Kick-off: powered walking exoskeleton for the lower body

We build to order for single customers: people with no use of their legs, and the clinics that treat them. They want to stand, sit and walk indoors with both hands free, without crutches and without having to balance. We expect 20 machines a year.

What it must do
- Carry a user of 100 kg on level, dry indoor floors, among dust and lint.
- Walk at 2.5 m a minute or better, and rise from a firm chair within 7 seconds.
- Hold the user in the pose of the moment if power fails. The user needs an emergency stop within reach.
- Fit users who measure 450 to 490 mm from hip to knee and 410 to 440 mm from knee to ankle, with machine and body joints within 12 mm of each other. A fitter may use tools.
- Let the user transfer sideways from a wheelchair, without tools.
- Give the hands something to hold. The left-hand support must take 300 N downward at its tip.

Limits
- Mass 38 kg with battery.
- Width 800 mm at most when standing, so that it parks beside a bed.
- Supply: a 29.6 V lithium pack, to suit our charger. Two hours at a mean 240 W. The user's helper changes the pack without tools.
- It will be assessed to IEC 80601-2-78.

Money
Parts and assembly below 45,000 euros a machine, and no more than 20,000 euros of tooling in all.

Means
We have a general machine shop with sheet metal, welding, printing, plastics forming and a sewing room. Foundries, forges, moulders, composite shops, heat treaters, grinders, platers and board assemblers are within a day's drive.

---

**What one leg has to hold**

The user can't balance, and 2.5 m a minute is slow. So I let the machine walk statically: lean over one foot, lift the other, set it down flat, lean across. That needs pitch and roll at hip and ankle and pitch at the knee, five axes a leg.

I assume 45 kg of machine under a 100 kg user. The worst case is one-legged standing, because everything else hangs inboard of the standing hip. With hips 470 mm apart: (82 kg × 0.235 m + 16 × 0.32 + 15.4 × 0.44) × 9.81 = 306 N m about the hip's roll axis. In the lean the lifted leg hangs about 50 mm further out, which adds 31.4 × 9.81 × 0.05 = 15 N m. Rising loads the knees. With the longest thigh and the trunk leaning 25°, each takes (68 × 0.336 + 14 × 0.573 + 35 × 0.237) × 9.81 / 2 = 192 N m.

A lean of 7° brings the centre of mass about 94 mm inboard of the standing ankle. The machine's ankle must sit beside the user's, so I set the shoe 92 mm inboard of it. The sole reaches 153 mm inboard, which leaves 59 mm to its edge. Ankle roll then carries 145 × 9.81 × 0.094 = 134 N m.

**One drive, ten times**

A 150 W brushed motor of 40 mm diameter gives 0.177 N m. At 75% efficiency, 321 N m needs about 2,400:1. A strain-wave gearbox on the joint would need a further gear stage or a much larger motor, and would widen the hip. A screw pulling on a lever comes within 3% of that in a slim package along the leg: 18:101 teeth, a 1 mm lead and a 67 mm lever make 2,360:1.

The screw delivers 0.177 × 5.61 × 0.75 × 2π / 0.001 = 4.68 kN without end and 7.0 kN at 1.5 times the current, at 20.6 mm/s. A ball screw of this size would dent under the pull of each step, so I buy a 10 mm planetary roller screw (17 kN static). A thrust bearing on each side of the gearcase's web (14 kN static) takes the pull and the push.

| Axis | Needed, N m | Continuous, N m |
|---|---|---|
| Hip pitch | 55, lifting a leg | 225 standing, 140 seated |
| Hip roll | 321 in the lean | 311 in the lean, 467 peak |
| Knee | 192, rising | 205 seated |
| Ankle pitch | 142, load 100 mm ahead | 246 |
| Ankle roll | 134 | 214 |

Ten equal drives suit the cost aim better than five sizes. Tube, rod and screw come in two lengths, and the buffers and end fittings suit the axis. A spring-applied brake of 0.4 N m on each motor holds 0.4 × 5.61 × 2π / 0.001 = 14 kN at the rod, twice the peak, so the pose stays when power fails.

Gearcase and lid are milled from 7075. The outer tube is drawn 6061 with threads cut in it, and the push rod is turned 7075. Both are hard-anodised, because they slide. An acetal bush guides the rod, and a wiper cleans it. The tube's slot for the key that stops the rod from turning stays open, so lint can still reach the screw there. It needs a sliding cover strip.

**Hip, knee and ankle**

A large spherical bearing would give the hip two axes, but it needs something to stop twist. I use a 42CrMo4 cross instead. It pitches on a 20 mm pin in the hip bracket's fork, and the thigh's head rolls on its spindle, all in PTFE-lined bushes. The same cross serves the ankle, pinned in the foot's fork with the shank's head on its spindle. Its spindle sees about 150 N m at each step by my estimate, so it is hardened and ground through a 2 mm fillet.

The roll drive pulls on a stud at the end of the pitch pin, 68 mm outboard. Because the stud lies on the pitch axis, pitching doesn't disturb roll. The stud bends the pin at the fork's face: 4.8 kN × 43 mm over 785 mm³ is 263 MPa, which calls for hardened alloy steel.

At the knee, 235 N m acts across two bearings 28.7 mm apart, or 8.2 kN on each before the drive's own force. Full-complement needle bearings on a hardened, ground C45 pin take that in a 26 mm bore.

**Legs that fit the user**

Legs made for each user would mean new parts for each order. I let the knee's fork and lever slide in the tubes on tongues with rows of holes: thigh 450, 470 or 490 mm, shank 410, 425 or 440 mm. The knee drive's anchor moves down the thigh by the same step, so every drive keeps its length.

The thigh is a 50 × 35 × 4 mm tube in 6061. At a bolt hole, 321 N m over 5,060 mm³ is 63 MPa, about double at the hole's edge, against a yield of 240. The shank's 40 × 30 × 3 mm section would reach 124 MPa there and yield at the edge. At the top of the shank, where 235 N m remains, it sees 91 MPa. Every step repeats these loads, so fatigue at the holes of both tubes has still to be worked out, and may call for thicker walls. Tubes are sawn and drilled in a jig. Sleeves pressed through them let the bolts be tightened fully, and some stand out to locate the anchors. Forks, heads, levers and anchors are milled from 7075, mostly with 9 mm inside corners for a stout cutter.

**Pelvis, feet and what touches the user**

The pelvis is a hollow C round the user's back. Moulded carbon fibre would be lighter, but its tool and hand lay-up fight the cost aim at 20 a year. I sand-cast it in A356 round one core, with 4.2 mm top and bottom walls and two shear webs, and machine only the seats. This choice costs mass.

The foot is a 14 mm aluminium plate, pocketed from above and closed by a bonded 1 mm deck. The 3 mm skin left below backs a pressure film, which tells the controller how the load lies.

Covers are vacuum-formed ABS, 2 mm thick with 3° draft, because their tools are cheap. The control pod is printed, so it needs none. A webbing sling, two belts and four padded cuffs hold the user.

The arms are 25 × 3 mm tube, bent soft and then aged. At the left socket's mouth, 300 N × 492 mm over 1,022 mm³ gives 144 MPa. This arm pulls out when an index plunger is lifted. The right arm carries the stop button, so it stays screwed in.

**Wires**

With all motor electronics in the pelvis, about 40 wires would cross each hip: five drives with eight each. I put a driver board on every drive, and five conductors cross instead: motor supply, ground, brake supply and a CAN pair. The loom passes each joint in a braided loop, tied on both sides. The stop button's two contacts open the motor rails and the brake rail separately, so no spinning motor can hold the brakes open.

**Putting it together**

Drives are built and run on the bench. Brackets go on the pelvis, then the hip crosses, thighs, drives, shanks and feet, then boards and looms, leg covers, harness, pelvis covers and cuffs. For service, the covers unscrew and a drive comes out by the fastenings of its two eyes. The knee and ankle-roll drives go in and come out with their anchors. The battery lifts out after one thumb screw.

**Check against the brief**

- 100 kg user: to be tested. Four of the five axes have the continuous torque. Hip roll needs 321 N m against 311 while the other leg is off the floor; its peak of 467 covers that, so the motor's temperature over many steps decides.
- Pace: to be tested. Steps of 0.25 m every 6 s would do it. The lean across takes 0.8 s and a 50° hip swing 2 s.
- Rising: met, about 5 s against 7. The knee's rod runs 99 mm at 20.6 mm/s, and its peak of 307 N m covers the 192.
- Power failure: met by the brakes, with 14 kN against 7.
- Emergency stop: met, on the right arm, about 270 mm ahead of the hip.
- Fit: to be tested. Half a step is 10 mm at the thigh and 7.5 mm at the shank, and the fitter can round the two opposite ways so that they don't add up. But the ankle's height over the sole is fixed, and users' ankles differ, so packing under the shoe has to be worked out.
- Sideways transfer: missed so far. The left arm comes out by hand, but the hip's side wing stays, and ahead of it the seated thigh's cover stands about 200 mm above the sling. That is too high to slide over, so the left leg and the wing must come off the pelvis by hand. Their latches carry the hip and the harness, and have to be worked out and tested.
- 300 N on the left arm: to be tested. The socket's mouth is safe, with 144 MPa against a yield of 240. At the plunger's hole, 20 mm inside, 92 N m remains: 90 MPa, and up to three times that at the hole's edge, which would yield. Before the test, the hole must move from the tube's top to its side or nearer the socket's floor.
- Mass: missed. My tally is 44.6 kg against 38. Losing 6.6 kg, and what the latches add, would take at least a carbon-fibre pelvis and smaller drives where the table leaves torque to spare, both still to be weighed and priced. Does the buyer want to pay for them, or take the heavier machine?
- Width: met, about 700 mm over the hip covers against 800.
- Two hours: met, 29.6 V × 21 Ah / 240 W = 2.59 h with a new pack, and 2.07 h once it has faded to 80%, when it is to be renewed. A 16.5 Ah pack would give 2.03 h new and only 1.63 h by then. The larger one costs 0.87 kg, and stands 190 mm tall in its tray, almost 40 mm out of the rear cover.
- Battery change without tools: met, by the thumb screw.
- Dust and lint: to be tested, once the drives' slots have their strips.
- IEC 80601-2-78: to be tested.
- Cost and tooling: not costed. Both must be priced before release. The common drive, cast pelvis, formed covers and printed pod serve them.

Some weak spots stay open. The soles stand 44 mm apart, so one hip rolling inward alone by less than 3° makes them touch, and the controller must prevent it. It must also keep the hips from the ends of pitch and roll together, where thigh and pelvis covers meet. Soles that touch can trip the user, so a watchdog apart from the controller must compare the encoders of hips and ankles and close the brakes before either contact; its delay has to be tested. The pelvis sways 104 mm each way, so walking through a doorway needs about 0.9 m. The side pads leave 356 mm, which shuts out broad users. I have yet to ask the buyer which doorways and hip widths the machine must suit. Shorter legs would need shorter drives.

Not yet in the model that follows:
- the watchdog for hips and ankles and the latches of the left leg and wing, which hold up its release
- the slot's strip, the shoe's packing, the plunger hole's new place and any thicker tube walls that fatigue calls for, which hold it up too
- the lighter parts, which hold it up until the buyer answers

design.py (build123d, millimetres) builds the pieces and their assembly, and ends with product, the parts list, where each made piece names the folder of its shop programs. Its other words: bodies: what moves as one, the first standing still; joins: how the copies of a body hold; joints: a tree, each at 0 in the pose drawn; loops: pins that close a linkage; couples: gears, screws, belts and cables; order: each copy with the way it comes from, and how far; show: about six seconds of the product at work; bends: pressed aside as the other moves; carries: the load of its use; yearly: how many are made in a year; spec: the ratings, loads, sizes and flows of such a product; drives: what moves each axis; tools: tool points with their payload; balances: it walks, flies, swims or balances; harnesses: wires and cables with their ends, holds and runs, cut to length. Part 1 of 5:

FILE: design.py
"""Self-supporting walking exoskeleton: a pelvis on two adjustable legs of five axes, moved by ten screw actuators."""

import functools
import math
from bisect import bisect
from itertools import accumulate

from build123d import *


# Frame: x forward, y to the user's left. Leg pieces are sized for the left leg, where y points outboard.
SIDES = {"left": 1, "right": -1}

# ---- Skeleton
ANKLE_Y, ANKLE_Z = 175, 105
SHANK, THIGH = 410, 450  # at their shortest setting; shorter legs would need shorter actuators
# The knee's two tongues draw out of the members along rows of holes. The knee anchor moves down the thigh by the same step,
# so that every actuator keeps its length; covers and cuffs stay on the members, and the looms are cut for the setting
SETTINGS, THIGH_STEP, SHANK_STEP = 3, 20, 15
SPLAY, SHANK_LEAN = 4, 7  # each leg's plane leans outward; the knees stand slightly bent
HIP_PITCH, HIP_ROLL, KNEE_BEND, ANKLE_PITCH, ANKLE_ROLL = (-20, 100), 12, 105, (-20, 30), 10
LEG = SHANK * math.cos(math.radians(SHANK_LEAN)) + THIGH
HIP_X = SHANK * math.sin(math.radians(SHANK_LEAN))
HIP_Y = ANKLE_Y + LEG * math.sin(math.radians(SPLAY))
HIP_Z = ANKLE_Z + LEG * math.cos(math.radians(SPLAY))
TRUNK_Z, SWAY, RISE_LEAN = 325, 7, 25  # the centre of the user's upper body over the hips; the leans of a step and of rising

# ---- Threads and fits
PITCH = {3: 0.5, 4: 0.7, 5: 0.8, 6: 1, 8: 1.25, 10: 1.5}
FINE = 1
CLEAR = {3: 3.4, 4: 4.5, 5: 5.5, 6: 6.6, 8: 8.4}
SINK = {4: 9, 5: 11.2, 6: 13.5, 8: 18}  # ISO 10642
LEAD_IN, RELIEF = 0.5, 1
SLIP, RUN = 0.02, 0.04  # taken off a shaft that sits still, and off one that turns
PRESS = 0.05  # wrapped bushes and spring pins come this much larger than their seats
TIGHT = 0.03  # the interference of other press fits

# ---- Actuator: z along the screw from the lid's joint, x toward the motor
MOTOR_D, MOTOR_L, MOTOR_SHAFT, MOTOR_PILOT, MOTOR_PCD = 40, 71, 6, 17, 28  # RE 40; its pilot and screw circle are estimates
BRAKE_D, BRAKE_L, ENCODER_D, ENCODER_L = 28, 21, 26, 11
MOTOR_NM, MOTOR_RPM, OVERLOAD, EFFICIENCY = 0.177, 6940, 1.5, 0.75  # screw 0.8, gears and bearings 0.94
MODULE, PINION_TEETH, WHEEL_TEETH, BACKLASH = 0.6, 18, 101, 0.06
MOTOR_X = MODULE * (PINION_TEETH + WHEEL_TEETH) / 2
MOTOR_SCREWS = [(MOTOR_X, MOTOR_PCD / 2), (MOTOR_X + MOTOR_PCD / 2, 0), (MOTOR_X, -MOTOR_PCD / 2)]
SCREW_D, LEAD, JOURNAL, SHAFT_END, COLLAR_D, COLLAR_T = 10.5, 1, 10, 2, 16, 3
CASE_D, CASE_NOSE_D, CASE_H, CHAMBER_D, CHAMBER_NOSE_D, CHAMBER_H = 66, 42, 22, 62.8, 37, 18
EAR_R, LID_SCREWS = 5, [(25, 25), (-25, 25), (-25, -25), (25, -25)]
BOSS_D, BOSS_TOP, CASE_RIB, LOCK_Y, LOCK_Z = 33, 54, (27, 34), 19, 50  # ribs: the z of their edge, and their reach
LID_T, LID_SPIGOT, LID_BOSS_D, LID_BOSS_H, LID_RIBS, LID_FACE = 2, 1, 18, 14, ((-8, 45), (-12, 24)), -4
THRUST_D, THRUST_W, THRUST_SEAT, THRUST_ROOM, THRUST_WEB, WEB_BORE = 24, 9, 3, 24.5, (26, 31), 12  # a bearing 51100 on each side of the web
THRUST_Z, COLLAR_Z = THRUST_WEB[0] - THRUST_W, THRUST_WEB[1] + THRUST_W
WHEEL_Z, WHEEL_W, WHEEL_HUB_D, WHEEL_HOLE_D, WHEEL_HOLE_R, WHEEL_HOLES = 10, 6, 18, 16, 19, 6
KEY_W, KEY_L, KEY_Z, KEY_SEAT, KEYWAY_TO = 3, 6, 13.5, 3.2, 6.4  # DIN 6885
PINION_HUB_D, PINION_Z, PINION_TOP, CROSS_PIN_D, CROSS_PIN_L, CROSS_PIN_Z = 9, 9, 17, 2, 8, 5.5
NUT_D, NUT_FLATS, NUT_Z, NUT_L, NOSE_D, NOSE_L = 24, 22, 44, 31, 18, 8  # roller nut with an M18 x 1 nose
STOP_SLEEVE_D, STOP_SLEEVE_BORE, STOP_SLEEVE_L = 26.8, 18, 3.5
TUBE_D, TUBE_BORE, TUBE_Z, TUBE_THREAD, DOG_D, DOG_L = 28, 25, NUT_Z + FINE / 2, 12, 2, 1
LOCK_SLOT_W, LOCK_SLOT_RUN = 3.2, 1.4 * FINE  # along the tube, longer than a pitch: the screw finds it wherever the threads begin
ROD_D, ROD_BORE, ROD_HEAD_D, ROD_Z, ROD_HEAD_TOP = 20, 14, 24.8, NUT_Z + NUT_L, 92
ROD_SOCKET, ROD_THREAD, ROD_PLUG, ROD_FLATS, FLATS_L = 10, 18, 26, 17, 6
# Each axis's travel between its stops, which lie OVERRUN beyond the ends of its range
TRAVEL, OVERRUN = {"hip pitch": 107, "knee": 107, "ankle pitch": 46, "hip roll": 30, "ankle roll": 17.5}, 1
GUIDE_D, GUIDE_H, GUIDE_STEM_D, GUIDE_STEM_L, GUIDE_Z = 8, 3, 6, 3.5, 87.5
HALL_Z = GUIDE_Z + TRAVEL["knee"] - OVERRUN
MAGNET_D, MAGNET_H, ROD_MAGNET_D, ROD_MAGNET_X = 4, 2, 5, 7.6
BUSH_D, BUSH_L, BUSH_THREAD, BUSH_FLANGE, BUSH_FLANGE_D, BUSH_HEX = 26, 12, 11, 5, 29, 27  # M26 x 1
WIPER_D, WIPER_H, WIPER_LIP_D = 24, 3, 22.5
SADDLE_W, SADDLE_T, SADDLE_TOP, SADDLE_Z, SADDLE_HOLE_Y, SADDLE_TAP = 33, 8, 19, (134, 192), 12, 5.5
BUILD = {axis: "short" if "roll" in axis else "long" for axis in TRAVEL}
STROKE = {build: max(TRAVEL[axis] for axis in TRAVEL if BUILD[axis] == build) for build in BUILD.values()}
TUBE_TOP = {"long": ROD_HEAD_TOP + STROKE["long"] + BUSH_L, "short": SADDLE_Z[1] + SADDLE_T / 2 + 0.5}
ROD_TOP = {build: top + BUSH_FLANGE + FLATS_L for build, top in TUBE_TOP.items()}
DRIVER_L, DRIVER_W, BOARD_T, BOARD_HOLE = 68, 36, 1.6, 3.2
EYE_D, EYE_W, EYE_BORE, EYE_SHANK, EYE_OUT, BALL_D, BALL_W, BALL_NECK = 28, 9, 10, 40, 25, 19, 18, 13  # M10 rod end
CUSHION_D, CUSHION_BORE, CUSHION_T = 24, 17, 5
ROLL_EYE_D, SWIVEL_D, SWIVEL_W, SWIVEL_BALL, SWIVEL_BALL_W, EYE_TILT = 38, 30, 10, 25, 16, 16  # spherical bearing GE15 FW
ROLL_EYE_W, SWIVEL_SHOULDER, RETAINER_D, RETAINER_BORE, RETAINER_T, RETAINER_GROOVE, RETAINER_GAP = 14, 27.5, 31, 26.5, 0.64, 0.75, 5  # single-turn ring for a 30 bore
BASE_EYE = -LID_BOSS_H - EYE_OUT
THRUST = MOTOR_NM * WHEEL_TEETH / PINION_TEETH * EFFICIENCY * 2000 * math.pi / LEAD  # newtons without end
ROD_SPEED = MOTOR_RPM / 60 * PINION_TEETH / WHEEL_TEETH * LEAD

# ---- Eyes of the actuators, from the hip (bracket, thigh), the knee (lever) or the ankle (shank, foot)
HIP_LEVER, HIP_BASE = (-45, 0, -40), (-20, -4, -340)
HIP_STUD, HIP_ROLL_Y, HIP_ROLL_Z = (0, 68, 0), 52, -284
KNEE_LEVER, KNEE_BASE = (-33, 47, -57), (-60, 59, -117)
ANKLE_LEVER, ANKLE_BASE = (-52, 0, 9), (-60, -4, 313)
ANKLE_STUD, ANKLE_ROLL_BASE = (0, 46, 0), (-14, 51, 283)
LUG_R, CLEVIS_W, CLEVIS_GAP, CLEVIS_DEPTH = 12, 32, BALL_W + 0.1, 17
PIN_HEX, PIN_HEAD_H, PIN_THREAD = 14, 3, 10

# ---- Hip and ankle: a cross pitches on a pin in a fork, and a head rolls on the cross's spindle
PIVOT_D, PIVOT_HEX, PIVOT_HEAD_H, PIVOT_TAP, PIVOT_BORE, PIVOT_HOLLOW = 20, 25, 4, 15, 11, 38
STUD_D, STUD_FILLET, STUD_THREAD, STUD_WASHER, STUD_COLLAR_D, STUD_COLLAR_END = 15, 1.5, 13.5, (18, 10.5, 1.6), 24, 3
LINER_D, LINER_L, LINER_FLANGE_D, LINER_FLANGE, LINER_CHAMFER = 23, 11.5, 30, 1.5, 1.7  # ISO 3547 flanged bush; the chamfer clears its bend
CROSS_R, CROSS_W, FORK_R, FORK_W = 16, 30, 17, 50
FORK_GAP = CROSS_W + 2 * LINER_FLANGE + 0.1
HEAD_X, HEAD_R, HEAD_SHOULDER, HEAD_TONGUE, HEAD_BOLTS = (20.1, 61.9), 16, 24, 94, (40, 80)
HIP_TONGUE, HIP_BOLTS, HIP_HOLLOW = 78, (36, 56), 54
SPINDLE_X = (HEAD_X[0] - LINER_FLANGE - 0.05, HEAD_X[1] + LINER_FLANGE + 0.05)
SPINDLE_FILLET = 2  # hardened and ground with the spindle; it lies inside the bend of the bush's flange
CAP_D, CAP_T, KNEE_CAP_D = 28, 5.5, 40
INSIDE_R = 9  # upright inside corners of milled pieces

# ---- Members: tubes ahead of the joints, with their inboard faces in one plane; the tongues of the joints are clamped in them
MEMBER_X, MEMBER_D, MEMBER_W, MEMBER_WALL = 37, 40, 30, 3  # the shank
THIGH_X, THIGH_D, THIGH_W, THIGH_WALL = 41, 50, 35, 4
TONGUE_PLAY, TONGUE_BORE, TONGUE_GROOVE = 0.2, 18, 15
FACE, SLEEVE_D, SLEEVE_PASS, SLEEVE_SPIGOT, SLEEVE_SHORT, BOLT_WASHER = MEMBER_W / 2, 11, 11.2, 4, 0.6, (16, 8.4, 1.6)
THIGH_Y, THIGH_FACE = THIGH_W / 2 - FACE, THIGH_W - FACE
SECTIONS = {"Thigh": (THIGH_X, THIGH_Y, THIGH_D, THIGH_W, THIGH_WALL), "Shank": (MEMBER_X, 0, MEMBER_D, MEMBER_W, MEMBER_WALL)}
(THIGH_TONGUE_D, THIGH_TONGUE_W), (TONGUE_D, TONGUE_W) = ([size - 2 * wall - TONGUE_PLAY for size in sizes] for _, _, *sizes, wall in SECTIONS.values())
KNEE_FORK_Y, KNEE_CHEEK, KNEE_FORK_R, KNEE_THROAT, KNEE_SHOULDER, KNEE_TONGUE = (-15, 55), 9, 18, 32, 50, 130
KNEE_ROOT_R = INSIDE_R  # where the fork's tongue meets its bridge; the thigh tube ends above it
GROOVE_Z = 120  # the fork's tongue is solid as far as it draws out of the tube
KNEE_ANCHOR_HOLES = [(24, 0, 44)]  # x, z, diameter
KNEE_HUB_Y, KNEE_HUB_R, LEVER_SHOULDER, LEVER_TONGUE, LEVER_BOSS = (-4.35, 44.35), 19, 54, 112, (-2, -44, 14)
LEVER_BLEND = 3  # where the lever's spine meets its hub and its tongue; the shank tube ends below it
LEVER_HOLLOW, LEVER_HOLE, ANKLE_ANCHOR_HOLES = (-25.5, -25.5), (0, -32, 16, 40), [(12, 0, 28), (-16, 0, 16)]
NEEDLE_D, NEEDLE_W, NEEDLE_RACE, KNEE_WASHER_D, KNEE_WASHER_T = 26, 20, 19.995, 35, 1.5  # HN2020 on an h5 pin
NEEDLE_SEAT = NEEDLE_D - TIGHT  # R6, as a drawn cup needs in light alloy
FOOT_PAD, TAPPED_PAD = 10, 12  # anchors' thickness under their bolts
WAIST_R, ANKLE_WAIST = 30, (-2, 49)
HIP_ANCHOR_BOLTS, KNEE_ANCHOR_BOLTS, ANKLE_ANCHOR_BOLTS = (-THIGH_STEP, THIGH_STEP), (-30, 30), (-2 * SHANK_STEP, 2 * SHANK_STEP)
THIGH_CUFF_Z, SHANK_CUFF_Z, CUFF_BOLTS, THIGH_LOCK_Z = -245, 238, (-15, 15), HIP_BASE[2] - 2 * THIGH_STEP
HIP_ROLL_SLOPE = MEMBER_X / (HIP_BASE[2] + HIP_ANCHOR_BOLTS[1])  # the hip roll anchor's eye and bolts lie in line with its stud
HIP_ROLL_EYE = (HIP_ROLL_SLOPE * HIP_ROLL_Z, HIP_ROLL_Y, HIP_ROLL_Z)
# Bolts through the members, as (x, z); each pair has its lower one first
HIP_PAIR, ANKLE_PAIR, ANKLE_ROLL_PAIR = ([(MEMBER_X, eye[2] + z) for z in row] for eye, row in (
    (HIP_BASE, HIP_ANCHOR_BOLTS), (ANKLE_BASE, ANKLE_ANCHOR_BOLTS), (ANKLE_ROLL_BASE, ANKLE_ANCHOR_BOLTS)))
KNEE_PAIR = [(THIGH_X, KNEE_BASE[2] + z) for z in KNEE_ANCHOR_BOLTS]
SPARE_HOLES = {"Thigh": [(x, z - k * THIGH_STEP) for x, z in KNEE_PAIR for k in range(1, SETTINGS)], "Shank": []}
CUFF_AT = {"Thigh": (HIP_ROLL_SLOPE * (THIGH_CUFF_Z + CUFF_BOLTS[0]), THIGH_CUFF_Z), "Shank": (MEMBER_X, SHANK_CUFF_Z)}
CUFF_PAIR = {link: [(x, middle + z) for z in CUFF_BOLTS] for link, (x, middle) in CUFF_AT.items()}  # one of them also holds the roll anchor
HEAD_PAIR = [(MEMBER_X, z) for z in HEAD_BOLTS]
PLAIN_BOLTS = {"Thigh": [(MEMBER_X, THIGH_LOCK_Z), *((THIGH_X, -z) for z in HIP_BOLTS)], "Shank": HEAD_PAIR[:1]}
# Sleeves: the piece, its bolts, and the way that it is pressed in (1 is outboard)
SLEEVES = {"Thigh": [("Thigh crush sleeve", CUFF_PAIR["Thigh"][1:], 1), ("Thigh tongue sleeve", HIP_PAIR, -1), ("Thigh dowel sleeve", CUFF_PAIR["Thigh"][:1] + KNEE_PAIR, 1)],
           "Shank": [("Crush sleeve", [HEAD_PAIR[1], CUFF_PAIR["Shank"][0]], 1), ("Tongue sleeve", ANKLE_PAIR, -1), ("Tongue sleeve", ANKLE_ROLL_PAIR[1:], 1),
                     ("Dowel sleeve", ANKLE_ROLL_PAIR[:1], 1)]}
THIGH_TUBE, SHANK_TUBE = (KNEE_SHOULDER + KNEE_ROOT_R - THIGH, -HEAD_SHOULDER), (HEAD_SHOULDER, SHANK - LEVER_SHOULDER)

# ---- Foot, from the floor under the ankle; outlines are corners (x, y, radius)
TREAD_T, SENSOR_T, PLATE_T, DECK_T, MAT_T = 2, 1, 14, 1, 1
PLATE_TOP = TREAD_T + SENSOR_T + PLATE_T
SOLE = [(-116, -153, 18), (222, -153, 18), (222, -6, 18), (58, -6, 12), (50, 34, 14), (-116, 34, 14)]
SOLE_POCKETS = [(x0, x1, y0, y1) for x0, x1 in ((-98, -24), (-19, 55), (60, 135), (140, 215)) for y0, y1 in ((-146, -94), (-89, -38 if x0 < 60 else -13))]
SOLE_SKIN = 3  # under the pockets: it backs the whole of the pressure film
DECK = [(-114, -150, 15), (219, -150, 15), (219, -9, 15), (40, -9, 8), (28, -34, 8), (-114, -34, 6)]
MAT = [(-60, -149, 6), (218, -149, 15), (218, -10, 15), (40, -10, 8), (28, -36, 8), (-60, -36, 6)]
SENSOR_NODE, NODE_R, NODE_H = (-106, -84, -33, 15), 6, 10  # x0, x1, y0, y1; its height over the plate
UPRIGHT_BASE, UPRIGHT_THROAT, UPRIGHT_TAP, UPRIGHT_BOLTS = (-58, 17), -66, 14, [(x, y) for x in (-49, 8) for y in (-16, 16)]
UPRIGHT_WINDOW = (-20.5, -50, 40, 56)  # x, z, width, height
UPRIGHT_POCKET = (-40, -1, -20, 20)  # in the plate, closed by the upright
SHOE_Y, HEEL_X, HEEL_R, HEEL_WALL, HEEL_H, HEEL_LIP, HEEL_SCREWS = -92, -42, 42, 5, 26, 5, [(-105, -92 - 32), (-105, -92 + 32)]
INSTEP_X, INSTEP_R, INSTEP_RISE, INSTEP_LAP, STRAP_TAB, SOLE_BOSS = 95, 45, 18, 130, 18, 12

# ---- Pelvis, from midway between the hips
PELVIS_END, PELVIS_IN, PELVIS_OUT = -57, (-133, 194, 25), (-190, 272, 100)  # x of the back, half width, corner radius
PELVIS_Z, PELVIS_H, PELVIS_WALL, PELVIS_SIDE_WALL, PELVIS_END_WALL, CAST_DRAFT, CAST_R = 88, 108, 4.2, 11, 15, 1.5, 3
PELVIS_BOTTOM = PELVIS_Z - PELVIS_H / 2
WEB_Y, WEB_T, WEB_HOLE, WINDOWS, WINDOW_SIZE = 58, 5, (22, 50), (-115, 0, 115), (80, 60)
PAD_X, PAD_Y, PAD_W, PAD_Z = -197, 135, 16, (62, 114)
BRACKET_T, BRACKET_THROAT, BRACKET_BOLTS, BRACKET_SEAT = 20, -27, [(y, z) for y in (-15, 15) for z in (52, 122)], 11
DOWEL_D, DOWEL_SEAT, DOWEL_L, DOWEL_DEPTH, DOWEL_Z = 8, 7.97, 16, 8.5, (52, 122)
BRACKET_WINDOW, BRACKET_HOLE = (87, 30, 46), (-42, 1, 20)  # z, width, height; x, z, diameter
BRACKET_EYE_R, BRACKET_ROOT = 19, (-24, 22)  # the cheeks deepen from their eyes to these z at their roots
ARM_Z, SOCKET_FLOOR, SOCKET_FRONT, SOCKET_SIZE, SOCKET_TOP, ARM_LOCK_X = 165, -55, -2, 36, 187, -22
# The left arm pulls out by hand for the user's sideways transfer, when its plunger is lifted. The right one keeps the stop button in reach, and is screwed in.
PLUNGER_PIN, PLUNGER_LIFT, PLUNGER_THREAD, PLUNGER_HEX, PLUNGER_H, PLUNGER_KNOB, PLUNGER_PASS = 5, 5, 9, 10, 22, (18, 14), 14
ARM_DOG = (5.5, 4)  # ISO 4028 M8
ARM_LOCK_HOLE = {"left": PLUNGER_PIN + 0.1, "right": ARM_DOG[0] + 0.1}
# Two posts under the pelvis stand on the seat, below the covers' tails. Taper washers rake them back, clear of the thigh cuffs
SEAT_POSTS, SEAT_FOOT, SEAT_BOSS, SEAT_LAND = [(-164, y) for y in (-112, 112)], (40, 10), (36, 14), (32, 1.6)  # diameters and heights
SEAT_POST_D, SEAT_HEX, SEAT_HEX_H, SEAT_STUD, SEAT_FOOT_STUD = (13, 16), 25, 6, 17, 10
SEAT_POST_L, SEAT_RAKE, TAPER_W, TAPER_T, TAPER_HOLE = 184, 8, 22, 3, 11  # DIN 435
CHASSIS_T, CHASSIS_W, CHASSIS_Z, CLINCH_HOLE = 3, 296, (-112, 135), 5.4
CHASSIS_CORNER, CHASSIS_WINDOW = (40, 72), [(48, 20, 12), (114, 20, 16), (120, 122, 12), (14, 122, 12), (14, 66, 12)]
BATTERY, BATTERY_PLAY, BATTERY_Z, BATTERY_SLOT_R, DOCK = (58, 236, 190), 1, 48, 7, (24, 60, 12)
BLADE, BLADES = (8, 1.5, 10), [(-DOCK[0] / 2, y) for y in (-8, 8)]
TRAY_T, TRAY_TOP, TRAY_FLANGE, TRAY_WINDOW_D, TRAY_WINDOWS = 1.5, 128, 146, 42, (-86, -36, 36, 86)
MAIN_BOARD, MAIN_AT, POWER_BOARD, POWER_AT, BOARD_EDGE, BOARD_POST = (80, 70), (-62, -50), (110, 80), (55, -50), 5, 8
TIE_BRIDGES, TIE_HOLE = [(138, 0), (-138, 0), (0, 8), (-138, -24)], 5
MOUNT, LOOM_MOUNT, POD_MOUNT = (19, 4.5), (-100, 213, PELVIS_BOTTOM), (-112, -236, PELVIS_Z + PELVIS_H / 2)
THIGH_MOUNT_Z, KNEE_MOUNT, SHANK_MOUNT, FOOT_MOUNT = -285, (THIGH_X + 15, THIGH_LOCK_Z), (14, 320), (7.5, -54)
VOLTS, LINK_NETS = 29.6, "+5V GND CANH CANL CHARGE STOP AUX ON HOLD START SEEN1 SEEN2 SEEN3"
# Sockets, from the middle of their boards
BUS_SOCKET, MOTOR_SOCKET, ENCODER_SOCKET, BRAKE_SOCKET = (-19, -5.5), (-17, 8.2), (-30, 3.6), (-30, -4.8)
BATTERY_SOCKET, LEG_SOCKETS, LINK_SOCKETS, POD_SOCKET = (28, 30), {"left": (-42, -16), "right": (-42, 12)}, ((46, -10), (-32, -10)), (0, 27)

# ---- Arms and controls
ARM_D, ARM_WALL, ARM_BEND_R, ARM_SPLAY, ARM_CRANK, RIVET_NUT_D = 25, 3, 65, 8, (23, 28), 6
ARM_RAKE = 48  # the splay's plane over the level: the arms rise, and leave a finger's 25 over the seated thighs' covers
ARM_ROOT, ARM_REACH, ARM_RISE, ARM_TIP = 170, 190, 38, {"left": 90, "right": 24}
GRIP_D, GRIP_BORE, ARM_PAD_D, ARM_PAD_X, ARM_PAD_L = 30, 24.2, 50, 70, 44
POD, POD_R, POD_TAPER, POD_X, POD_WALL, POD_FLOOR = (130, 56, 38), 14, 4, 118, 3, 5  # along the arm's reach
POD_SCREWS, POD_LID_SCREWS = (-50, 50), [(x, y) for x in (-56, 56) for y in (-19, 19)]
JOYSTICK_AT, KEYPAD_X, STOP_AT, POWER_KEY_AT, ARM_WIRE_X = (-37, 0), 2, (39, -10), (39, 14), -16
JOYSTICK_HOLE, STOP_HOLE, POWER_KEY_HOLE, ARM_WIRE_HOLE = 22, 16, 12, 12

# ---- Covers: rows of (place along the link, rear edge, front edge, height over the parting)
COVER_WALL, COVER_DRAFT, COVER_SEAM, DIMPLE_D, DIMPLE_SLOPE = 2, 3, {"outer": 0, "inner": 0.5}, 11, 48
THIGH_PARTING, THIGH_BOTTOM, THIGH_TOP, THIGH_BAND_Z, THIGH_BAND = 22, -476, -62, -118, 4
HIP_EAR = [(THIGH_TOP, -72, 14), (26, -46, 42), (26, 50, 42), (THIGH_TOP, 70, 14)]  # z, x, radius
THIGH_ROWS = ((-504, 12, 68, 38, 40), (-445, -8, 76, 52, 49), (-400, -32, 79, 59, 56), (-340, -72, 85, 69, 63), (-290, -97, 89, 75, 65),
              (-180, -109, 93, 79, 65), (-120, -105, 93, 80, 63), (-60, -88, 90, 79, 61), (56, -74, 78, 70, 58))  # outer, then inner height
THIGH_PANEL = ((-362, -40, 62, 69), (-290, -60, 72, 79), (-180, -62, 78, 83), (-100, -62, 78, 82))  # the raised flank, with a crease down each side
SHANK_PARTING, SHANK_BOTTOM = 20, -38
SHANK_ROWS = ((-70, -91, 62, 51, 62), (100, -94, 66, 57, 62), (240, -108, 70, 70, 63), (290, -105, 70, 69, 63), (340, -61, 68, 57, 62), (378, -22, 66, 40, 52))
LEG_FULL, LEG_EDGE = (5.2, 4.5), 10
HIP_ROWS, HIP_FULL, HIP_APEX, HIP_EDGE = ((-148, -205, 40, 108), (-60, -222, 52, 136), (60, -226, 66, 146), (204, -218, 68, 132)), (2.1, 2.8), 0.68, 26
HIP_LIP = ((-30, -118, 40, 152), (40, -112, 48, 156), (116, -62, 44, 151))  # the flare round the arch
HIP_WAIST, HIP_STEP = (-70, 60, 162), 3  # the waist stands proud of cap and tail, with a crease at each
REAR_ROWS, REAR_FULL, REAR_EDGE = ((-141, -145, 145, 113), (-90, -160, 160, 125), (-20, -186, 186, 136), (60, -192, 192, 142), (206, -192, 192, 146)), (6, 6), 16
HIP_ARCH = [(100, 134, 0), (-56, 68, 50), (-84, -4, 40), (-156, -96, 40), (-182, -170, 0), (100, -170, 0)]  # x, z, radius
# Standoffs under the covers: x, z, y of the face that they stand on, length
THIGH_POSTS = {"outer": [(-16, KNEE_BASE[2] - THIGH_STEP, 75, 20), (54, -370, THIGH_FACE, 60)], "inner": [(26, -132, -FACE, 20), (MEMBER_X, HIP_BASE[2], -FACE - FOOT_PAD, 10)]}
SHANK_POSTS = {"outer": [(32, 60, FACE, 55), (12, 283, 67, 15)], "inner": [(32, 60, -FACE, 20), (32, 190, -FACE, 20)]}
COVER_TIES = {"Thigh": [(-71, -88, -34, 130), (72, -247, -28.5, 110)], "Shank": [(-71, 25, -34, 100), (-81, 225, -34, 115)]}  # spacers from the inner cover to the outer
HIP_POST, PELVIS_POST = (-47, 136, FORK_W / 2, 60), (-86, PELVIS_Z, PELVIS_OUT[1], 50)
STAY_POST, STAY_W, STAY_T, STAY_R, STAY_FOOT = (-150, -45, 232, 65), 36, 3, 3, 30  # a bent stay under the pelvis holds the hip cover's tail
STAY_SCREWS = [(STAY_POST[0] + x, STAY_POST[2] - y) for x, y in ((-10, 16), (10, 16), (0, 29))]
REAR_POSTS = [(s * y, z, length) for s in (-1, 1) for y, z, length in ((90, -102, 50), (124, 15, 65))]

# ---- Body supports; a strip's path is lengths and (inner radius, angle) in turn
BACKREST_T, BACKREST_Z, WING_Y, WING = 3, (-137, 326), 193, [(20, 34, 20), (20, 222, 30)]
BACK_VENT_D, BACK_VENT_PITCH, BACK_VENTS, BACK_VENT_Z = 42, 54, (5, 4), 36  # lightening holes under the pad, below the pelvis's top
BACK_PAD, SIDE_PAD, SIDE_FOAM = (280, 390, 10), (-106, 18, 36, 218, 18), 12
WEBBING_T, WEBBING_W, NARROW_W, STRAP_END, TAPE_T = 2, 50, 25, 20, 1
SLING_W, SLING_AT, SLING_TILT, SLING_DEPTH, SLING_R, SLING_SCREWS = 75, (-68, 56), 10, 160, 135, (-20, 20)  # it passes under the sit bones
SLING_FOAM, SLING_PAD_W, SLING_PAD_WRAP, CROTCH_R, CROTCH_PAD = 10, 110, 65, 20, (54, 50, 12)
BELT_AT, BELT_DIP, BELT_REACH, BELT_FLAT = (2, 72), 55, 180, 70
HARNESS_T, HARNESS_EDGE, HARNESS_REBATE, HARNESS_SCREWS, HARNESS_TAP = 4, 11, -107, [(-94, 92), (-66, 124)], 11
EYELET_D, EYELET_FLANGE_D, EYELET_HOLE = 13, 22, 13.2
STRAP_HOLE, STRAP_BUSH_D, STRAP_BUSH_BORE, STRAP_BUSH_FLANGE = 7.5, 15, 5.2, 1.5
STRAP_BUSH_L, EYELET_L = DECK_T + MAT_T + WEBBING_T + STRAP_BUSH_FLANGE, BACKREST_T + 2 * WEBBING_T + STRAP_BUSH_FLANGE
BELLY_Z, BELLY_H, BELLY_FLAT, BELLY_X, BELLY_WRAP, BELLY_FOAM, BELLY_STRAP_Z, BELLY_SCREW_X = 150, 144, 140, -6, 72, 10, 186, -30
BELLY_TONGUE = [(62, -72, 6), (34, -110, 20), (24, -198, 14)]  # y, z, radius
BUCKLE, BUCKLE_BAR, BAR_R, BELT_TAIL, CROTCH_TAIL = (64, 58, 10), 19, 2, 150, 60  # a belt goes round its ladder lock's bar, and back as a tail
KEEPER_Y, KEEPER_TAB = 55, 5
CUFF_H, CUFF_T, CUFF_FOAM, CUFF_WRAP, CUFF_LAP, CUFF_POST_D, CUFF_POST_L, CUFF_POST_TAP = 96, 3, 8, (130, 70), 85, 16, 29, 12.5
CUFF_STRAP_W, CUFF_STRAP_END, CUFF_FIX_ANGLE, CUFF_FIX_Z, TAPE_SPARE = 90, 15, 44, (-24, 24), 15  # the tapes run so many degrees past the lap
CUFF_BENDS = {"Thigh": ((-15, 78), (39, 50)), "Shank": ((-12, 66), (45, 24))}  # behind and ahead: x of the centre from the line of the joints, and radius

X, Y, Z = Vector(1, 0, 0), Vector(0, 1, 0), Vector(0, 0, 1)
UP = (Align.CENTER, Align.CENTER, Align.MIN)


# ================================================================ Sketches and features
def spot(point, way=Z):
    """A place at point whose z axis runs along way."""
    return Location(Plane(origin=point, z_dir=way))


def side_plane(y):
    """The side view (x, z) at y; extruding it runs toward -y."""
    return Plane.XZ.offset(-y)


def closed(arcs):
    """The face inside a chain of corners, each one point or an arc's three, joined by lines."""
    edges = []
    for arc, following in zip(arcs, arcs[1:] + arcs[:1]):
        if len(arc) == 3:
            edges.append(Edge.make_three_point_arc(*arc))
        if (following[0] - arc[-1]).length > 1e-6:
            edges.append(Edge.make_line(arc[-1], following[0]))
    face = Face(Wire(edges))
    return face if face.normal_at().Z > 0 else -face


def outline(corners):
    """A polygon of (x, y) or (x, y, corner radius)."""
    points, arcs = [Vector(c[0], c[1]) for c in corners], []
    for k, (p, corner) in enumerate(zip(points, corners)):
        radius = corner[2] if len(corner) > 2 else 0
        a, b = (points[k - 1] - p).normalized(), (points[(k + 1) % len(points)] - p).normalized()
        half = math.acos(max(-1, a.dot(b))) / 2
        reach = radius / math.tan(half)
        arcs.append([p + a * reach, p + (a + b).normalized() * (radius / math.sin(half) - radius), p + b * reach] if radius else [p])
    return closed(arcs)


def wrap(circles):
    """The outline of a belt laid anticlockwise round circles (x, y, radius); a negative radius is a hollow, 0 a corner."""
    def normal(a, b):
        return math.atan2(b[1] - a[1], b[0] - a[0]) - math.acos((a[2] - b[2]) / math.dist(a[:2], b[:2]))

    arcs = []
    for k, (x, y, r) in enumerate(circles):
        start, end = normal(circles[k - 1], circles[k]), normal(circles[k], circles[(k + 1) % len(circles)])
        turn = (end - start) % math.tau - (math.tau if r < 0 else 0)
        arcs.append([Vector(x + r * math.cos(start + turn * t), y + r * math.sin(start + turn * t)) for t in ((0, 0.5, 1) if r else (0,))])
    return closed(arcs)


def strip(path, thickness):
    """The edge view of a bent strip that starts along x, with its thickness toward y. A positive angle turns toward y."""
    at, heading, lower, upper = Vector(), X, [[Vector()]], [[Y * thickness]]
    for leg in path:
        left = Z.cross(heading)
        if isinstance(leg, tuple):
            radius, angle = leg
            centre = at + left * (radius + thickness if angle > 0 else -radius)
            for edge, start in ((lower, at), (upper, at + left * thickness)):
                edge.append([centre + (start - centre).rotate(Axis.Z, angle * t) for t in (0, 0.5, 1)])
            at, heading = lower[-1][-1], heading.rotate(Axis.Z, angle)
        else:
            at += heading * leg
            lower.append([at])
            upper.append([at + left * thickness])
    return closed(lower + [arc[::-1] for arc in upper[::-1]])


def gear(teeth):
    """An involute spur gear's outline, with a tooth on +x."""
    pitch = MODULE * teeth / 2
    base, root, tip = pitch * math.cos(math.radians(20)), pitch - 1.25 * MODULE, pitch + MODULE
    involute = lambda r: math.tan(a := math.acos(min(base / r, 1))) - a
    half = lambda r: (math.pi * MODULE / 2 - BACKLASH) / (2 * pitch) + involute(pitch) - involute(r)
    arcs = []
    for k in range(teeth):
        for way in (-1, 1):
            point = lambda r: Vector(r * math.cos(a := math.tau * k / teeth + way * half(r)), r * math.sin(a))
            flank = [[point(root)]] * (base > root) + [[point(max(base, root)), point(pitch), point(tip)]]
            arcs += flank if way < 0 else [arc[::-1] for arc in flank[::-1]]
    return closed(arcs)


def hole(d, at, way, depth):
    """A hole from at along way."""
    add(Solid.make_cylinder(d / 2, depth, Plane(origin=at, z_dir=way)), mode=Mode.SUBTRACT)


def lighten(x, z, d, floor=100):
    """A lightening hole from inboard: right through, or as far as the y of its floor."""
    hole(d, (x, floor, z), -Y, 200)


def tapped(d, at, way, depth):
    """A blind thread, drilled three pitches deeper."""
    hole(d, at, way, depth)
    hole(round(d - PITCH[d], 1), at, way, depth + 3 * PITCH[d])


def dowel_hole(d, at, way):
    """Blind and reamed; it ends in the drill's point."""
    hole(d, at, way, DOWEL_DEPTH)
    add(Solid.make_cone(d / 2, 0, 0.3 * d, Plane(origin=Vector(at) + way * DOWEL_DEPTH, z_dir=way)), mode=Mode.SUBTRACT)


def drill_point(d, at, way):
    add(Solid.make_cone(d / 2, 0, d / 2 / math.tan(math.radians(70)), Plane(origin=at, z_dir=way)), mode=Mode.SUBTRACT)


def sink(d, at, way, size=LEAD_IN):
    """A 90 degree countersink at a hole's mouth."""
    add(Solid.make_cone(d / 2 + size, d / 2, size, Plane(origin=at, z_dir=way)), mode=Mode.SUBTRACT)


def countersunk(d, at, way, depth):
    """A through hole for a countersunk screw."""
    hole(CLEAR[d], at, way, depth)
    sink(CLEAR[d], at, way, (SINK[d] - CLEAR[d]) / 2)


def seat(d, at, way, depth, lead_in=LEAD_IN):
    """A through bore with a lead-in at both ends."""
    hole(d, at, way, depth)
    sink(d, at, way, lead_in)
    sink(d, Vector(at) + way * depth, -way, lead_in)


def cut_box(x=(-500, 500), y=(-500, 500), z=(-500, 500)):
    """Takes away what lies between these limits."""
    add(Solid.make_box(x[1] - x[0], y[1] - y[0], z[1] - z[0], Plane((x[0], y[0], z[0]))), mode=Mode.SUBTRACT)


def spanner_flats(across, z):
    cut_box(x=(across / 2, 500), z=z)
    cut_box(x=(-500, -across / 2), z=z)


def throat(y0, y1, floor, mouth):
    """A fork's opening, right through along x, with round corners at its floor."""
    add(Solid.extrude(Plane.YZ.offset(-100) * outline([(y0, mouth), (y0, floor, INSIDE_R), (y1, floor, INSIDE_R), (y1, mouth)]), X * 200), mode=Mode.SUBTRACT)


def turned(profile):
    """A body of revolution about z, from corners (diameter, z)."""
    with BuildPart() as part:
        with BuildSketch(Plane.XZ):
            add(outline([(d / 2, *rest) for d, *rest in profile]))
        revolve(axis=Axis.Z)
    return part.part


def ring(outside, bore, z0, z1):
    return turned([(bore, z0), (outside, z0), (outside, z1), (bore, z1)])


def other_hand(piece):
    with BuildPart() as part:
        add(piece)
        mirror(about=Plane.XZ, mode=Mode.REPLACE)
    return part.part


# ================================================================ Lofted skins
def between(rows, x):
    """The row at x, on curves that pass through all rows and never overshoot them."""
    rates = [[(v - u) / (b[0] - a[0]) for u, v in zip(a, b)] for a, b in zip(rows, rows[1:])]
    slopes = [rates[0], *([2 * p * q / (p + q) if p * q > 0 else 0 for p, q in zip(a, b)] for a, b in zip(rates, rates[1:])), rates[-1]]
    k = min(max(bisect([r[0] for r in rows], x) - 1, 0), len(rows) - 2)
    h = rows[k + 1][0] - rows[k][0]
    t = (x - rows[k][0]) / h
    return [(1 + 2 * t) * (1 - t) ** 2 * a + t * (1 - t) ** 2 * h * p + t * t * (3 - 2 * t) * b + t * t * (t - 1) * h * q
            for a, b, p, q in zip(rows[k], rows[k + 1], slopes[k], slopes[k + 1])]


def arch(x, y0, y1, high, full, apex, count=21, fine=400, below=4):
    """Evenly spaced points over a section, from y1 to y0. full: 2 is an ellipse, 6 nearly square, behind and ahead of the apex."""
    middle, lean, points = y0 + (y1 - y0) * apex, math.tan(math.radians(COVER_DRAFT)), []
    for k in range(fine + 1):
        c, s = math.cos(k * math.pi / fine), math.sin(k * math.pi / fine)
        n, half = (full[1], y1 - middle) if c > 0 else (full[0], middle - y0)
        reach = (abs(c) ** n + abs(s) ** n) ** (-1 / n)
        z = (high + below) * reach * s - below
        points.append(Vector(x, middle + (half - z * lean) * reach * c, z))
    run = [0, *accumulate((b - a).length for a, b in zip(points, points[1:]))]
    spots = [(min(bisect(run, s := run[-1] * k / (count - 1)), fine) - 1, s) for k in range(count)]
    return [points[i] + (points[i + 1] - points[i]) * ((s - run[i]) / (run[i + 1] - run[i])) for i, s in spots]


@functools.cache
def skin(rows, edge, full, apex, wall):
    """A drafted mound on z = 0 through rows (x, y0, y1, height), its ends rounded by edge; with a wall, the room inside it."""
    x0, x1, lean = rows[0][0], rows[-1][0], math.tan(math.radians(COVER_DRAFT))
    end = [(edge * (1 - math.cos(a)), edge * (1 - math.sin(a))) for a in map(math.radians, (0, 22, 45, 68, 90))]
    end += [(edge + run, 0) for run in accumulate(min(0.4 * edge * 1.35 ** k, 16) for k in range(4))]
    clear = x1 - x0 - 2 * end[-1][0]
    steps = max(round(clear / 15), 2)
    stations = [*((x0 + x, inset) for x, inset in end), *((x0 + end[-1][0] + clear * k / steps, 0) for k in range(1, steps)), *((x1 - x, inset) for x, inset in end[::-1])]
    grid = []
    for x, inset in stations:
        _, y0, y1, high = between(rows, x)
        grid.append([p + X * (p.Z * lean * (1 - 2 * (x - x0) / (x1 - x0))) for p in arch(x, y0 + inset, y1 - inset, high - inset, full, apex)])
    last, wires = len(grid) - 1, []
    for i, section in enumerate(grid):
        points = []
        for j, p in enumerate(section):
            along = grid[min(i + 1, last)][j] - grid[max(i - 1, 0)][j]
            across = section[min(j + 1, len(section) - 1)] - section[max(j - 1, 0)]
            inward = Vector(1 if i == 0 else -1, 0, -lean) if i in (0, last) else along.cross(across)
            points.append(p + inward.normalized() * wall)
        wires.append(Wire([Edge.make_spline(points, parameters=list(range(len(points)))), Edge.make_line(points[-1], points[0])]))
    return Solid.make_loft(wires)


# ================================================================ Actuator
WHEEL_D, PINION_D = MODULE * (WHEEL_TEETH + 2), MODULE * (PINION_TEETH + 2)
BUSH_PROFILE = [(TUBE_BORE - 0.4, -BUSH_L), (TUBE_BORE - 0.4, -BUSH_THREAD), (BUSH_D, 0.7 - BUSH_THREAD), (BUSH_D, 0), (BUSH_FLANGE_D, 0), (BUSH_FLANGE_D, BUSH_FLANGE)]
WIPER_Z = (1, 1 + WIPER_H)
GUIDE_PROFILE = [(GUIDE_STEM_D - 0.5, -GUIDE_STEM_L), (GUIDE_STEM_D + TIGHT, LEAD_IN - GUIDE_STEM_L), (GUIDE_STEM_D + TIGHT, 0), (GUIDE_D - 0.1, 0), (GUIDE_D - 0.1, GUIDE_H)]
TUBE_HOLES = [(DOG_D + 0.1, z) for z in SADDLE_Z]
BUFFER_D, BUFFER_BORE, BUFFER_ROOM, BUFFER_GRIP = TUBE_BORE - 0.6, ROD_D - 0.2, ROD_D, 8
BUFFER_L = {axis: TUBE_TOP[BUILD[axis]] - BUSH_L - ROD_HEAD_TOP - travel for axis, travel in TRAVEL.items()}
# The magnets in the rod that lie under the driver's Hall sensor at the ends of the range: north pole outward for "in", south for "out".
# Where the axis takes the whole stroke, the "out" magnet is the one in the guide key.
ROD_MAGNETS = {axis: [HALL_Z - OVERRUN] + [HALL_Z - travel + OVERRUN] * (BUFFER_L[axis] > 0) for axis, travel in TRAVEL.items()}


@functools.cache
def case_outline():
    with BuildSketch() as sketch:
        add(wrap([(0, 0, CASE_D / 2), (MOTOR_X, 0, CASE_NOSE_D / 2)]))
        with Locations(*LID_SCREWS):
            Circle(EAR_R)
        roots = [v for v in sketch.vertices() if any(abs(math.dist((v.X, v.Y), ear) - EAR_R) < 1e-4 and abs(v.Y - ear[1]) > 1e-4 for ear in LID_SCREWS)]
        fillet(roots, INSIDE_R)
    return sketch.sketch


def ribs(reach):
    """A cross from the middle toward the lid's screws."""
    with BuildSketch() as sketch:
        for turn in (45, -45):
            SlotOverall(2 * reach, 2 * EAR_R - 1, rotation=turn)
        fillet(sketch.vertices().sort_by_distance((0, 0, 0))[:4], INSIDE_R)
        add(case_outline(), mode=Mode.INTERSECT)
    return sketch.sketch


def make_gearcase():
    with BuildPart() as part:
        extrude(case_outline(), CASE_H)
        with BuildSketch() as boss:
            add(wrap([(0, 0, BOSS_D / 2), (3, LOCK_Y, 0), (-3, LOCK_Y, 0)]))
        extrude(amount=BOSS_TOP)
        with BuildSketch() as gussets:
            add(boss.sketch)
            add(ribs(CASE_RIB[1]))
            fillet([v for v in gussets.vertices() if 6 < abs(v.X) < BOSS_D / 2 and abs(v.Y) < LOCK_Y], 3.5)
        extrude(amount=CASE_RIB[0])
        hole(MOTOR_D + 0.4, (MOTOR_X, 0, CASE_H), Z, BOSS_TOP)
        with BuildSketch():
            Circle(CHAMBER_D / 2)
            with Locations((MOTOR_X, 0)):
                Circle(CHAMBER_NOSE_D / 2)
        extrude(amount=CHAMBER_H, mode=Mode.SUBTRACT)
        for z, way in zip(THRUST_WEB, (-Z, Z)):
            hole(THRUST_D, (0, 0, z), way, THRUST_SEAT)
            hole(THRUST_ROOM, Z * z + way * THRUST_SEAT, way, THRUST_W)
        hole(WEB_BORE, (0, 0, 0), Z, BOSS_TOP)
        hole(TUBE_D - FINE, (0, 0, NUT_Z - STOP_SLEEVE_L), Z, BOSS_TOP)
        hole(TUBE_D, (0, 0, NUT_Z - FINE), Z, BOSS_TOP)
        hole(3, (0, 0, LOCK_Z), Y, LOCK_Y)
        hole(MOTOR_PILOT, (MOTOR_X, 0, CASE_H), -Z, CASE_H)
        for d, x, z in ((TUBE_D, 0, BOSS_TOP), (MOTOR_PILOT, MOTOR_X, CASE_H), (WEB_BORE, 0, THRUST_WEB[1])):
            sink(d, (x, 0, z), -Z)
        for x, y in MOTOR_SCREWS:
            hole(CLEAR[3], (x, y, CASE_H), -Z, CASE_H)
        for x, y in LID_SCREWS:
            tapped(4, (x, y, 0), Z, 10)
    return part.part


def make_gearcase_lid():
    """Its ribs take the thrust from the eye to the four screws."""
    with BuildPart() as part:
        extrude(case_outline(), -LID_T)
        for z, reach in LID_RIBS:
            extrude(ribs(reach), z)
        Cylinder((CHAMBER_D - 0.1) / 2, LID_SPIGOT, align=UP)
        with Locations((0, 0, -LID_BOSS_H)):
            Cylinder(LID_BOSS_D / 2, LID_BOSS_H, align=UP)
        Hole(EYE_BORE / 2)
        for x, y in LID_SCREWS:
            hole(CLEAR[4], (x, y, 0), -Z, LID_BOSS_H)
            hole(2 * INSIDE_R, Vector(x, y, LID_FACE) + Vector(x, y).normalized() * EAR_R, -Z, LID_BOSS_H)
    return part.part


def make_gear_wheel():
    with BuildPart() as part:
        with BuildSketch(Plane.XY.offset(WHEEL_Z)):
            add(gear(WHEEL_TEETH))
        extrude(amount=WHEEL_W)
        with Locations((0, 0, WHEEL_Z)):
            Cylinder(WHEEL_HUB_D / 2, THRUST_Z - WHEEL_Z, align=UP)
        with BuildSketch():
            Circle(JOURNAL / 2)
            Rectangle(KEYWAY_TO, KEY_W, align=(Align.MIN, Align.CENTER))
            with PolarLocations(WHEEL_HOLE_R, WHEEL_HOLES):
                Circle(WHEEL_HOLE_D / 2)
        extrude(amount=THRUST_Z, mode=Mode.SUBTRACT)
    return part.part


def make_pinion():
    with BuildPart() as part:
        with BuildSketch(Plane.XY.offset(PINION_Z)):
            add(gear(PINION_TEETH))
        extrude(amount=PINION_TOP - PINION_Z)
        with Locations((0, 0, SHAFT_END)):
            Cylinder(PINION_HUB_D / 2, PINION_Z - SHAFT_END, align=UP)
        Hole(MOTOR_SHAFT / 2)
        hole(CROSS_PIN_D, (PINION_HUB_D / 2, 0, CROSS_PIN_Z), -X, PINION_HUB_D)
    return part.part


def outer_tube(build):
    """It carries no thrust. Its M28 x 1 end is screwed down on the stop sleeve, and back by less than a turn
    until the key's slot faces the motor; the lock screw then enters the short slot."""
    with BuildPart() as part:
        add(ring(TUBE_D, TUBE_BORE, TUBE_Z, TUBE_TOP[build]))
        with BuildSketch(Plane.YZ):
            with Locations((0, GUIDE_Z + STROKE[build] / 2)):
                SlotCenterToCenter(STROKE[build] + 2 * OVERRUN, GUIDE_D, rotation=90)
        extrude(amount=TUBE_D, mode=Mode.SUBTRACT)
        with BuildSketch(side_plane(TUBE_D)):
            with Locations((0, LOCK_Z)):
                SlotCenterToCenter(LOCK_SLOT_RUN, LOCK_SLOT_W, rotation=90)
        extrude(amount=TUBE_D, mode=Mode.SUBTRACT)
        hole(BUSH_D, (0, 0, TUBE_TOP[build]), -Z, BUSH_THREAD + 1.5 * FINE)
        for d, z in TUBE_HOLES:
            hole(d, (0, 0, z), Y, TUBE_D)
    return part.part


def make_outer_tube():
    return outer_tube("long")


def make_short_outer_tube():
    return outer_tube("short")


def rod_profile(build):
    return [(ROD_D - 1.1, ROD_TOP[build]), (ROD_D - 0.1, ROD_TOP[build] - LEAD_IN), (ROD_D - 0.1, ROD_HEAD_TOP), (ROD_HEAD_D - 1, ROD_HEAD_TOP),
            (ROD_HEAD_D, ROD_HEAD_TOP - LEAD_IN), (ROD_HEAD_D, ROD_Z)]


def push_rod(build):
    top = ROD_TOP[build]
    with BuildPart() as part:
        add(turned([(0, top), *rod_profile(build), (0, ROD_Z)]))
        for d, depth in ((NOSE_D, ROD_SOCKET), (NOSE_D - FINE, ROD_SOCKET + 2), (ROD_BORE, top - ROD_PLUG - ROD_Z)):
            hole(d, (0, 0, ROD_Z), Z, depth)
        drill_point(ROD_BORE, (0, 0, top - ROD_PLUG), Z)
        hole(EYE_BORE, (0, 0, top), -Z, ROD_THREAD)
        hole(EYE_BORE - PITCH[10], (0, 0, top), -Z, ROD_PLUG)
        spanner_flats(ROD_FLATS, (top - FLATS_L, top))
        hole(GUIDE_STEM_D, (0, 0, GUIDE_Z), X, ROD_HEAD_D)
        for z in {z for axis in TRAVEL if BUILD[axis] == build for z in ROD_MAGNETS[axis]}:
            hole(ROD_MAGNET_D + 0.1, (ROD_MAGNET_X, 0, z), X, ROD_D)  # filled flush with epoxy, with or without a magnet
    return part.part


def make_push_rod():
    return push_rod("long")


def make_short_push_rod():
    return push_rod("short")


def make_guide_bush():
    """Screws into the tube, whose end is z = 0: it guides the rod, holds the wiper behind a lip, and stops the rod's head or its buffer."""
    floor, lip = WIPER_Z
    with BuildPart() as part:
        add(turned([(ROD_D, -BUSH_L), *BUSH_PROFILE, (WIPER_LIP_D, BUSH_FLANGE), (WIPER_LIP_D, lip), (WIPER_D, lip), (WIPER_D, floor), (ROD_D, floor)]))
        with BuildSketch():
            RegularPolygon(BUSH_HEX / 2, 6, major_radius=False)
        extrude(amount=BUSH_L, both=True, mode=Mode.INTERSECT)
    return part.part


def make_stop_sleeve():
    """Stands on a ledge of the gearcase, and stops the nut before it can jam on the screw's collar."""
    return ring(STOP_SLEEVE_D, STOP_SLEEVE_BORE, 0, STOP_SLEEVE_L)


def buffer(axis):
    """Pressed on the rod up to its head, it ends the stroke of an axis that must not take all of it."""
    length = BUFFER_L[axis]
    return turned([(BUFFER_BORE, 0), (BUFFER_D, 0), (BUFFER_D, length), (BUFFER_ROOM, length), (BUFFER_ROOM, BUFFER_GRIP), (BUFFER_BORE, BUFFER_GRIP)])


def make_ankle_pitch_buffer():
    return buffer("ankle pitch")


def make_ankle_roll_buffer():
    return buffer("ankle roll")


def make_hip_roll_buffer():
    return buffer("hip roll")


def make_eye_cushion():
    """One is squeezed on each side of the rod end at the member, so that the actuator can't swing about its own length."""
    return ring(CUSHION_D, CUSHION_BORE, 0, CUSHION_T)


SWIVEL_SEAT, UNDERCUT = SWIVEL_D - TIGHT, 2

ROLL_EYE_PROFILE = [(EYE_BORE - 2, -EYE_SHANK), (EYE_BORE, 1 - EYE_SHANK), (EYE_BORE, -ROLL_EYE_D / 2)]


def make_roll_eye():
    """Holds the bearing of a roll stud between a shoulder and a retaining ring. The eye lies at the origin with its bore along y; the shank points to -z."""
    r, mouth = ROLL_EYE_D / 2, (0, -ROLL_EYE_W / 2, 0)
    with BuildPart() as part:
        with BuildSketch(Plane.XZ):
            add(wrap([(0, 0, r), (-7, -r, 0), (7, -r, 0)]))
        extrude(amount=ROLL_EYE_W / 2, both=True)
        add(turned([(0, -EYE_SHANK), *ROLL_EYE_PROFILE[:-1], *relief(*ROLL_EYE_PROFILE[-1], UNDERCUT), (EYE_BORE + LEAD_IN, -r), (0, 1 - r)]))
        hole(SWIVEL_SHOULDER, mouth, Y, ROLL_EYE_W)
        hole(SWIVEL_SEAT, mouth, Y, (ROLL_EYE_W + SWIVEL_W) / 2)
        hole(RETAINER_D, (0, -SWIVEL_W / 2, 0), -Y, RETAINER_GROOVE)
        sink(SWIVEL_SEAT, mouth, Y, 0.3)
    return part.part


def make_guide_key():
    with BuildPart() as part:
        add(turned([(0, -GUIDE_STEM_L), *GUIDE_PROFILE, (0, GUIDE_H)]))
        hole(MAGNET_D + 0.1, (0, 0, GUIDE_H), -Z, MAGNET_H)
    return part.part


def make_board_saddle():
    half = SADDLE_W / 2
    with BuildPart() as part:
        with BuildSketch():
            add(wrap([(0, 0, half), (SADDLE_TOP, -half, 0), (SADDLE_TOP, half, 0)]))
            Circle(TUBE_D / 2 + 0.05, mode=Mode.SUBTRACT)
            with Locations((TUBE_BORE / 2, 0)):
                RectangleRounded(2 * GUIDE_H + 1.6, GUIDE_D + 3, 2.2, mode=Mode.SUBTRACT)  # the guide key passes here
        extrude(amount=SADDLE_T / 2, both=True)
        for y in (-SADDLE_HOLE_Y, SADDLE_HOLE_Y):
            tapped(3, (SADDLE_TOP, y, 0), -X, SADDLE_TAP)
        hole(3, (0, 0, 0), Y, SADDLE_W)  # for the set screw, whose dog locates it on the tube
    return part.part


def bare_board(size, holes):
    with BuildPart() as part:
        with BuildSketch():
            Rectangle(*size)
            with Locations(*holes):
                Circle(BOARD_HOLE / 2, mode=Mode.SUBTRACT)
        extrude(amount=BOARD_T)
    return part.part


def corner_holes(size):
    return [(a * (size[0] / 2 - BOARD_EDGE), b * (size[1] / 2 - BOARD_EDGE)) for a in (-1, 1) for b in (-1, 1)]


DRIVER_Z = sum(SADDLE_Z) / 2
DRIVER_HOLES = [(z - DRIVER_Z, y) for z in SADDLE_Z for y in (-SADDLE_HOLE_Y, SADDLE_HOLE_Y)]


def make_driver_board():
    return bare_board((DRIVER_L, DRIVER_W), DRIVER_HOLES)


def make_main_board():
    return bare_board(MAIN_BOARD, corner_holes(MAIN_BOARD))


def make_power_board():
    return bare_board(POWER_BOARD, corner_holes(POWER_BOARD))


# ================================================================ Joints
def eye_pin_profile(grip):
    """From the threaded tip to the head, which bears on z = 0."""
    return [(6.4, -grip - PIN_THREAD), (8, 0.8 - grip - PIN_THREAD), (8, 2 - grip), (EYE_BORE - 1, 2 - grip), (EYE_BORE - SLIP, 2.5 - grip), (EYE_BORE - SLIP, 0)]


def relief(d, z, width=RELIEF):
    """The corners of the round groove in which a grinding wheel or a thread runs out, below a shoulder at z."""
    return [(d, z - width), (d - width, z - width, width / 2), (d - width, z, width / 2)]


def eye_pin(grip):
    *shank, shoulder = eye_pin_profile(grip)
    with BuildPart() as part:
        add(turned([(0, -grip - PIN_THREAD), *shank, *relief(*shoulder), (BALL_NECK, 0), (BALL_NECK, PIN_HEAD_H), (0, PIN_HEAD_H)]))
        with BuildSketch():
            RegularPolygon(PIN_HEX / 2, 6, major_radius=False)
        extrude(amount=PIN_HEAD_H)
    return part.part


def make_clevis_pin():
    return eye_pin(CLEVIS_W)


def make_lever_pin():
    return eye_pin(FORK_W)


SPACER_L = (FORK_GAP - CLEVIS_GAP) / 2


def make_eye_spacer():
    return ring(BALL_NECK + 1, EYE_BORE + 0.1, 0, SPACER_L)


def stud_shoulder(stud):
    """How far a pitch pin's full diameter reaches from under its head."""
    return FORK_W / 2 + stud[1] - SWIVEL_BALL_W / 2 - STUD_COLLAR_END


def stud_profile(stud):
    """A pitch pin from the threaded tip of its stud to its head. It goes in from inboard, so that it has no step where it is bent most."""
    root, d = -stud_shoulder(stud), STUD_D - SLIP
    end = root - STUD_COLLAR_END - SWIVEL_BALL_W
    return [(8, end - STUD_THREAD), (10, end - STUD_THREAD + 1), (10, end + 1, LEAD_IN), (d - 1, end + 1), (d, end + 1.5), (d, root, STUD_FILLET),
            (PIVOT_D - 0.6, root), (PIVOT_D - SLIP, root + 1), (PIVOT_D - SLIP, 0)]


def pivot_pin(profile, tap=0):
    """Its hexagon head bears on z = 0, and is drilled for lightness."""
    tip = profile[0][1]
    with BuildPart() as part:
        add(turned([(0, tip), *profile[:-1], *relief(*profile[-1]), (PIVOT_HEX - 1, 0), (PIVOT_HEX - 1, PIVOT_HEAD_H), (0, PIVOT_HEAD_H)]))
        with BuildSketch():
            RegularPolygon(PIVOT_HEX / 2, 6, major_radius=False)
        extrude(amount=PIVOT_HEAD_H)
        hole(PIVOT_BORE, (0, 0, -PIVOT_HOLLOW), Z, PIVOT_HOLLOW + PIVOT_HEAD_H)
        drill_point(PIVOT_BORE, (0, 0, -PIVOT_HOLLOW), -Z)
        if tap:
            tapped(8, (0, 0, tip), Z, tap)
    return part.part


KNEE_W = KNEE_FORK_Y[1] - KNEE_FORK_Y[0]
KNEE_PIN_PROFILE = [(PIVOT_D - 1.2, -KNEE_W), (NEEDLE_RACE, 1 - KNEE_W), (NEEDLE_RACE, 0)]


def make_hip_pin():
    return pivot_pin(stud_profile(HIP_STUD))


def make_ankle_pin():
    return pivot_pin(stud_profile(ANKLE_STUD))


def make_knee_pin():
    return pivot_pin(KNEE_PIN_PROFILE, PIVOT_TAP)


def collar_profiles(stud):
    """A stud collar's outside from the bearing, which it meets on z = 0, and its inside from the fork."""
    end = FORK_W + 0.1 - stud_shoulder(stud) - STUD_COLLAR_END
    bore, mouth = STUD_D + 0.1, STUD_D + 2 * STUD_FILLET + 0.1
    return ([(STUD_WASHER[0], 0), (STUD_COLLAR_D, -STUD_COLLAR_END), (STUD_COLLAR_D, end)],
            [(PIVOT_D + 0.1, end), (PIVOT_D + 0.1, -STUD_COLLAR_END), (mouth, -STUD_COLLAR_END), (bore, STUD_FILLET - STUD_COLLAR_END), (bore, 0)])


def stud_collar(stud):
    """Clamped between the pin's shoulder and the bearing: it clears the stud's fillet, and its skirt keeps the pin in the fork."""
    outside, inside = collar_profiles(stud)
    return turned(outside + inside)


def make_hip_collar():
    return stud_collar(HIP_STUD)


def make_ankle_collar():
    return stud_collar(ANKLE_STUD)


def cap_profile(d):
    return [(d - 5, CAP_T), (d, CAP_T - 2.5), (d, 0)]
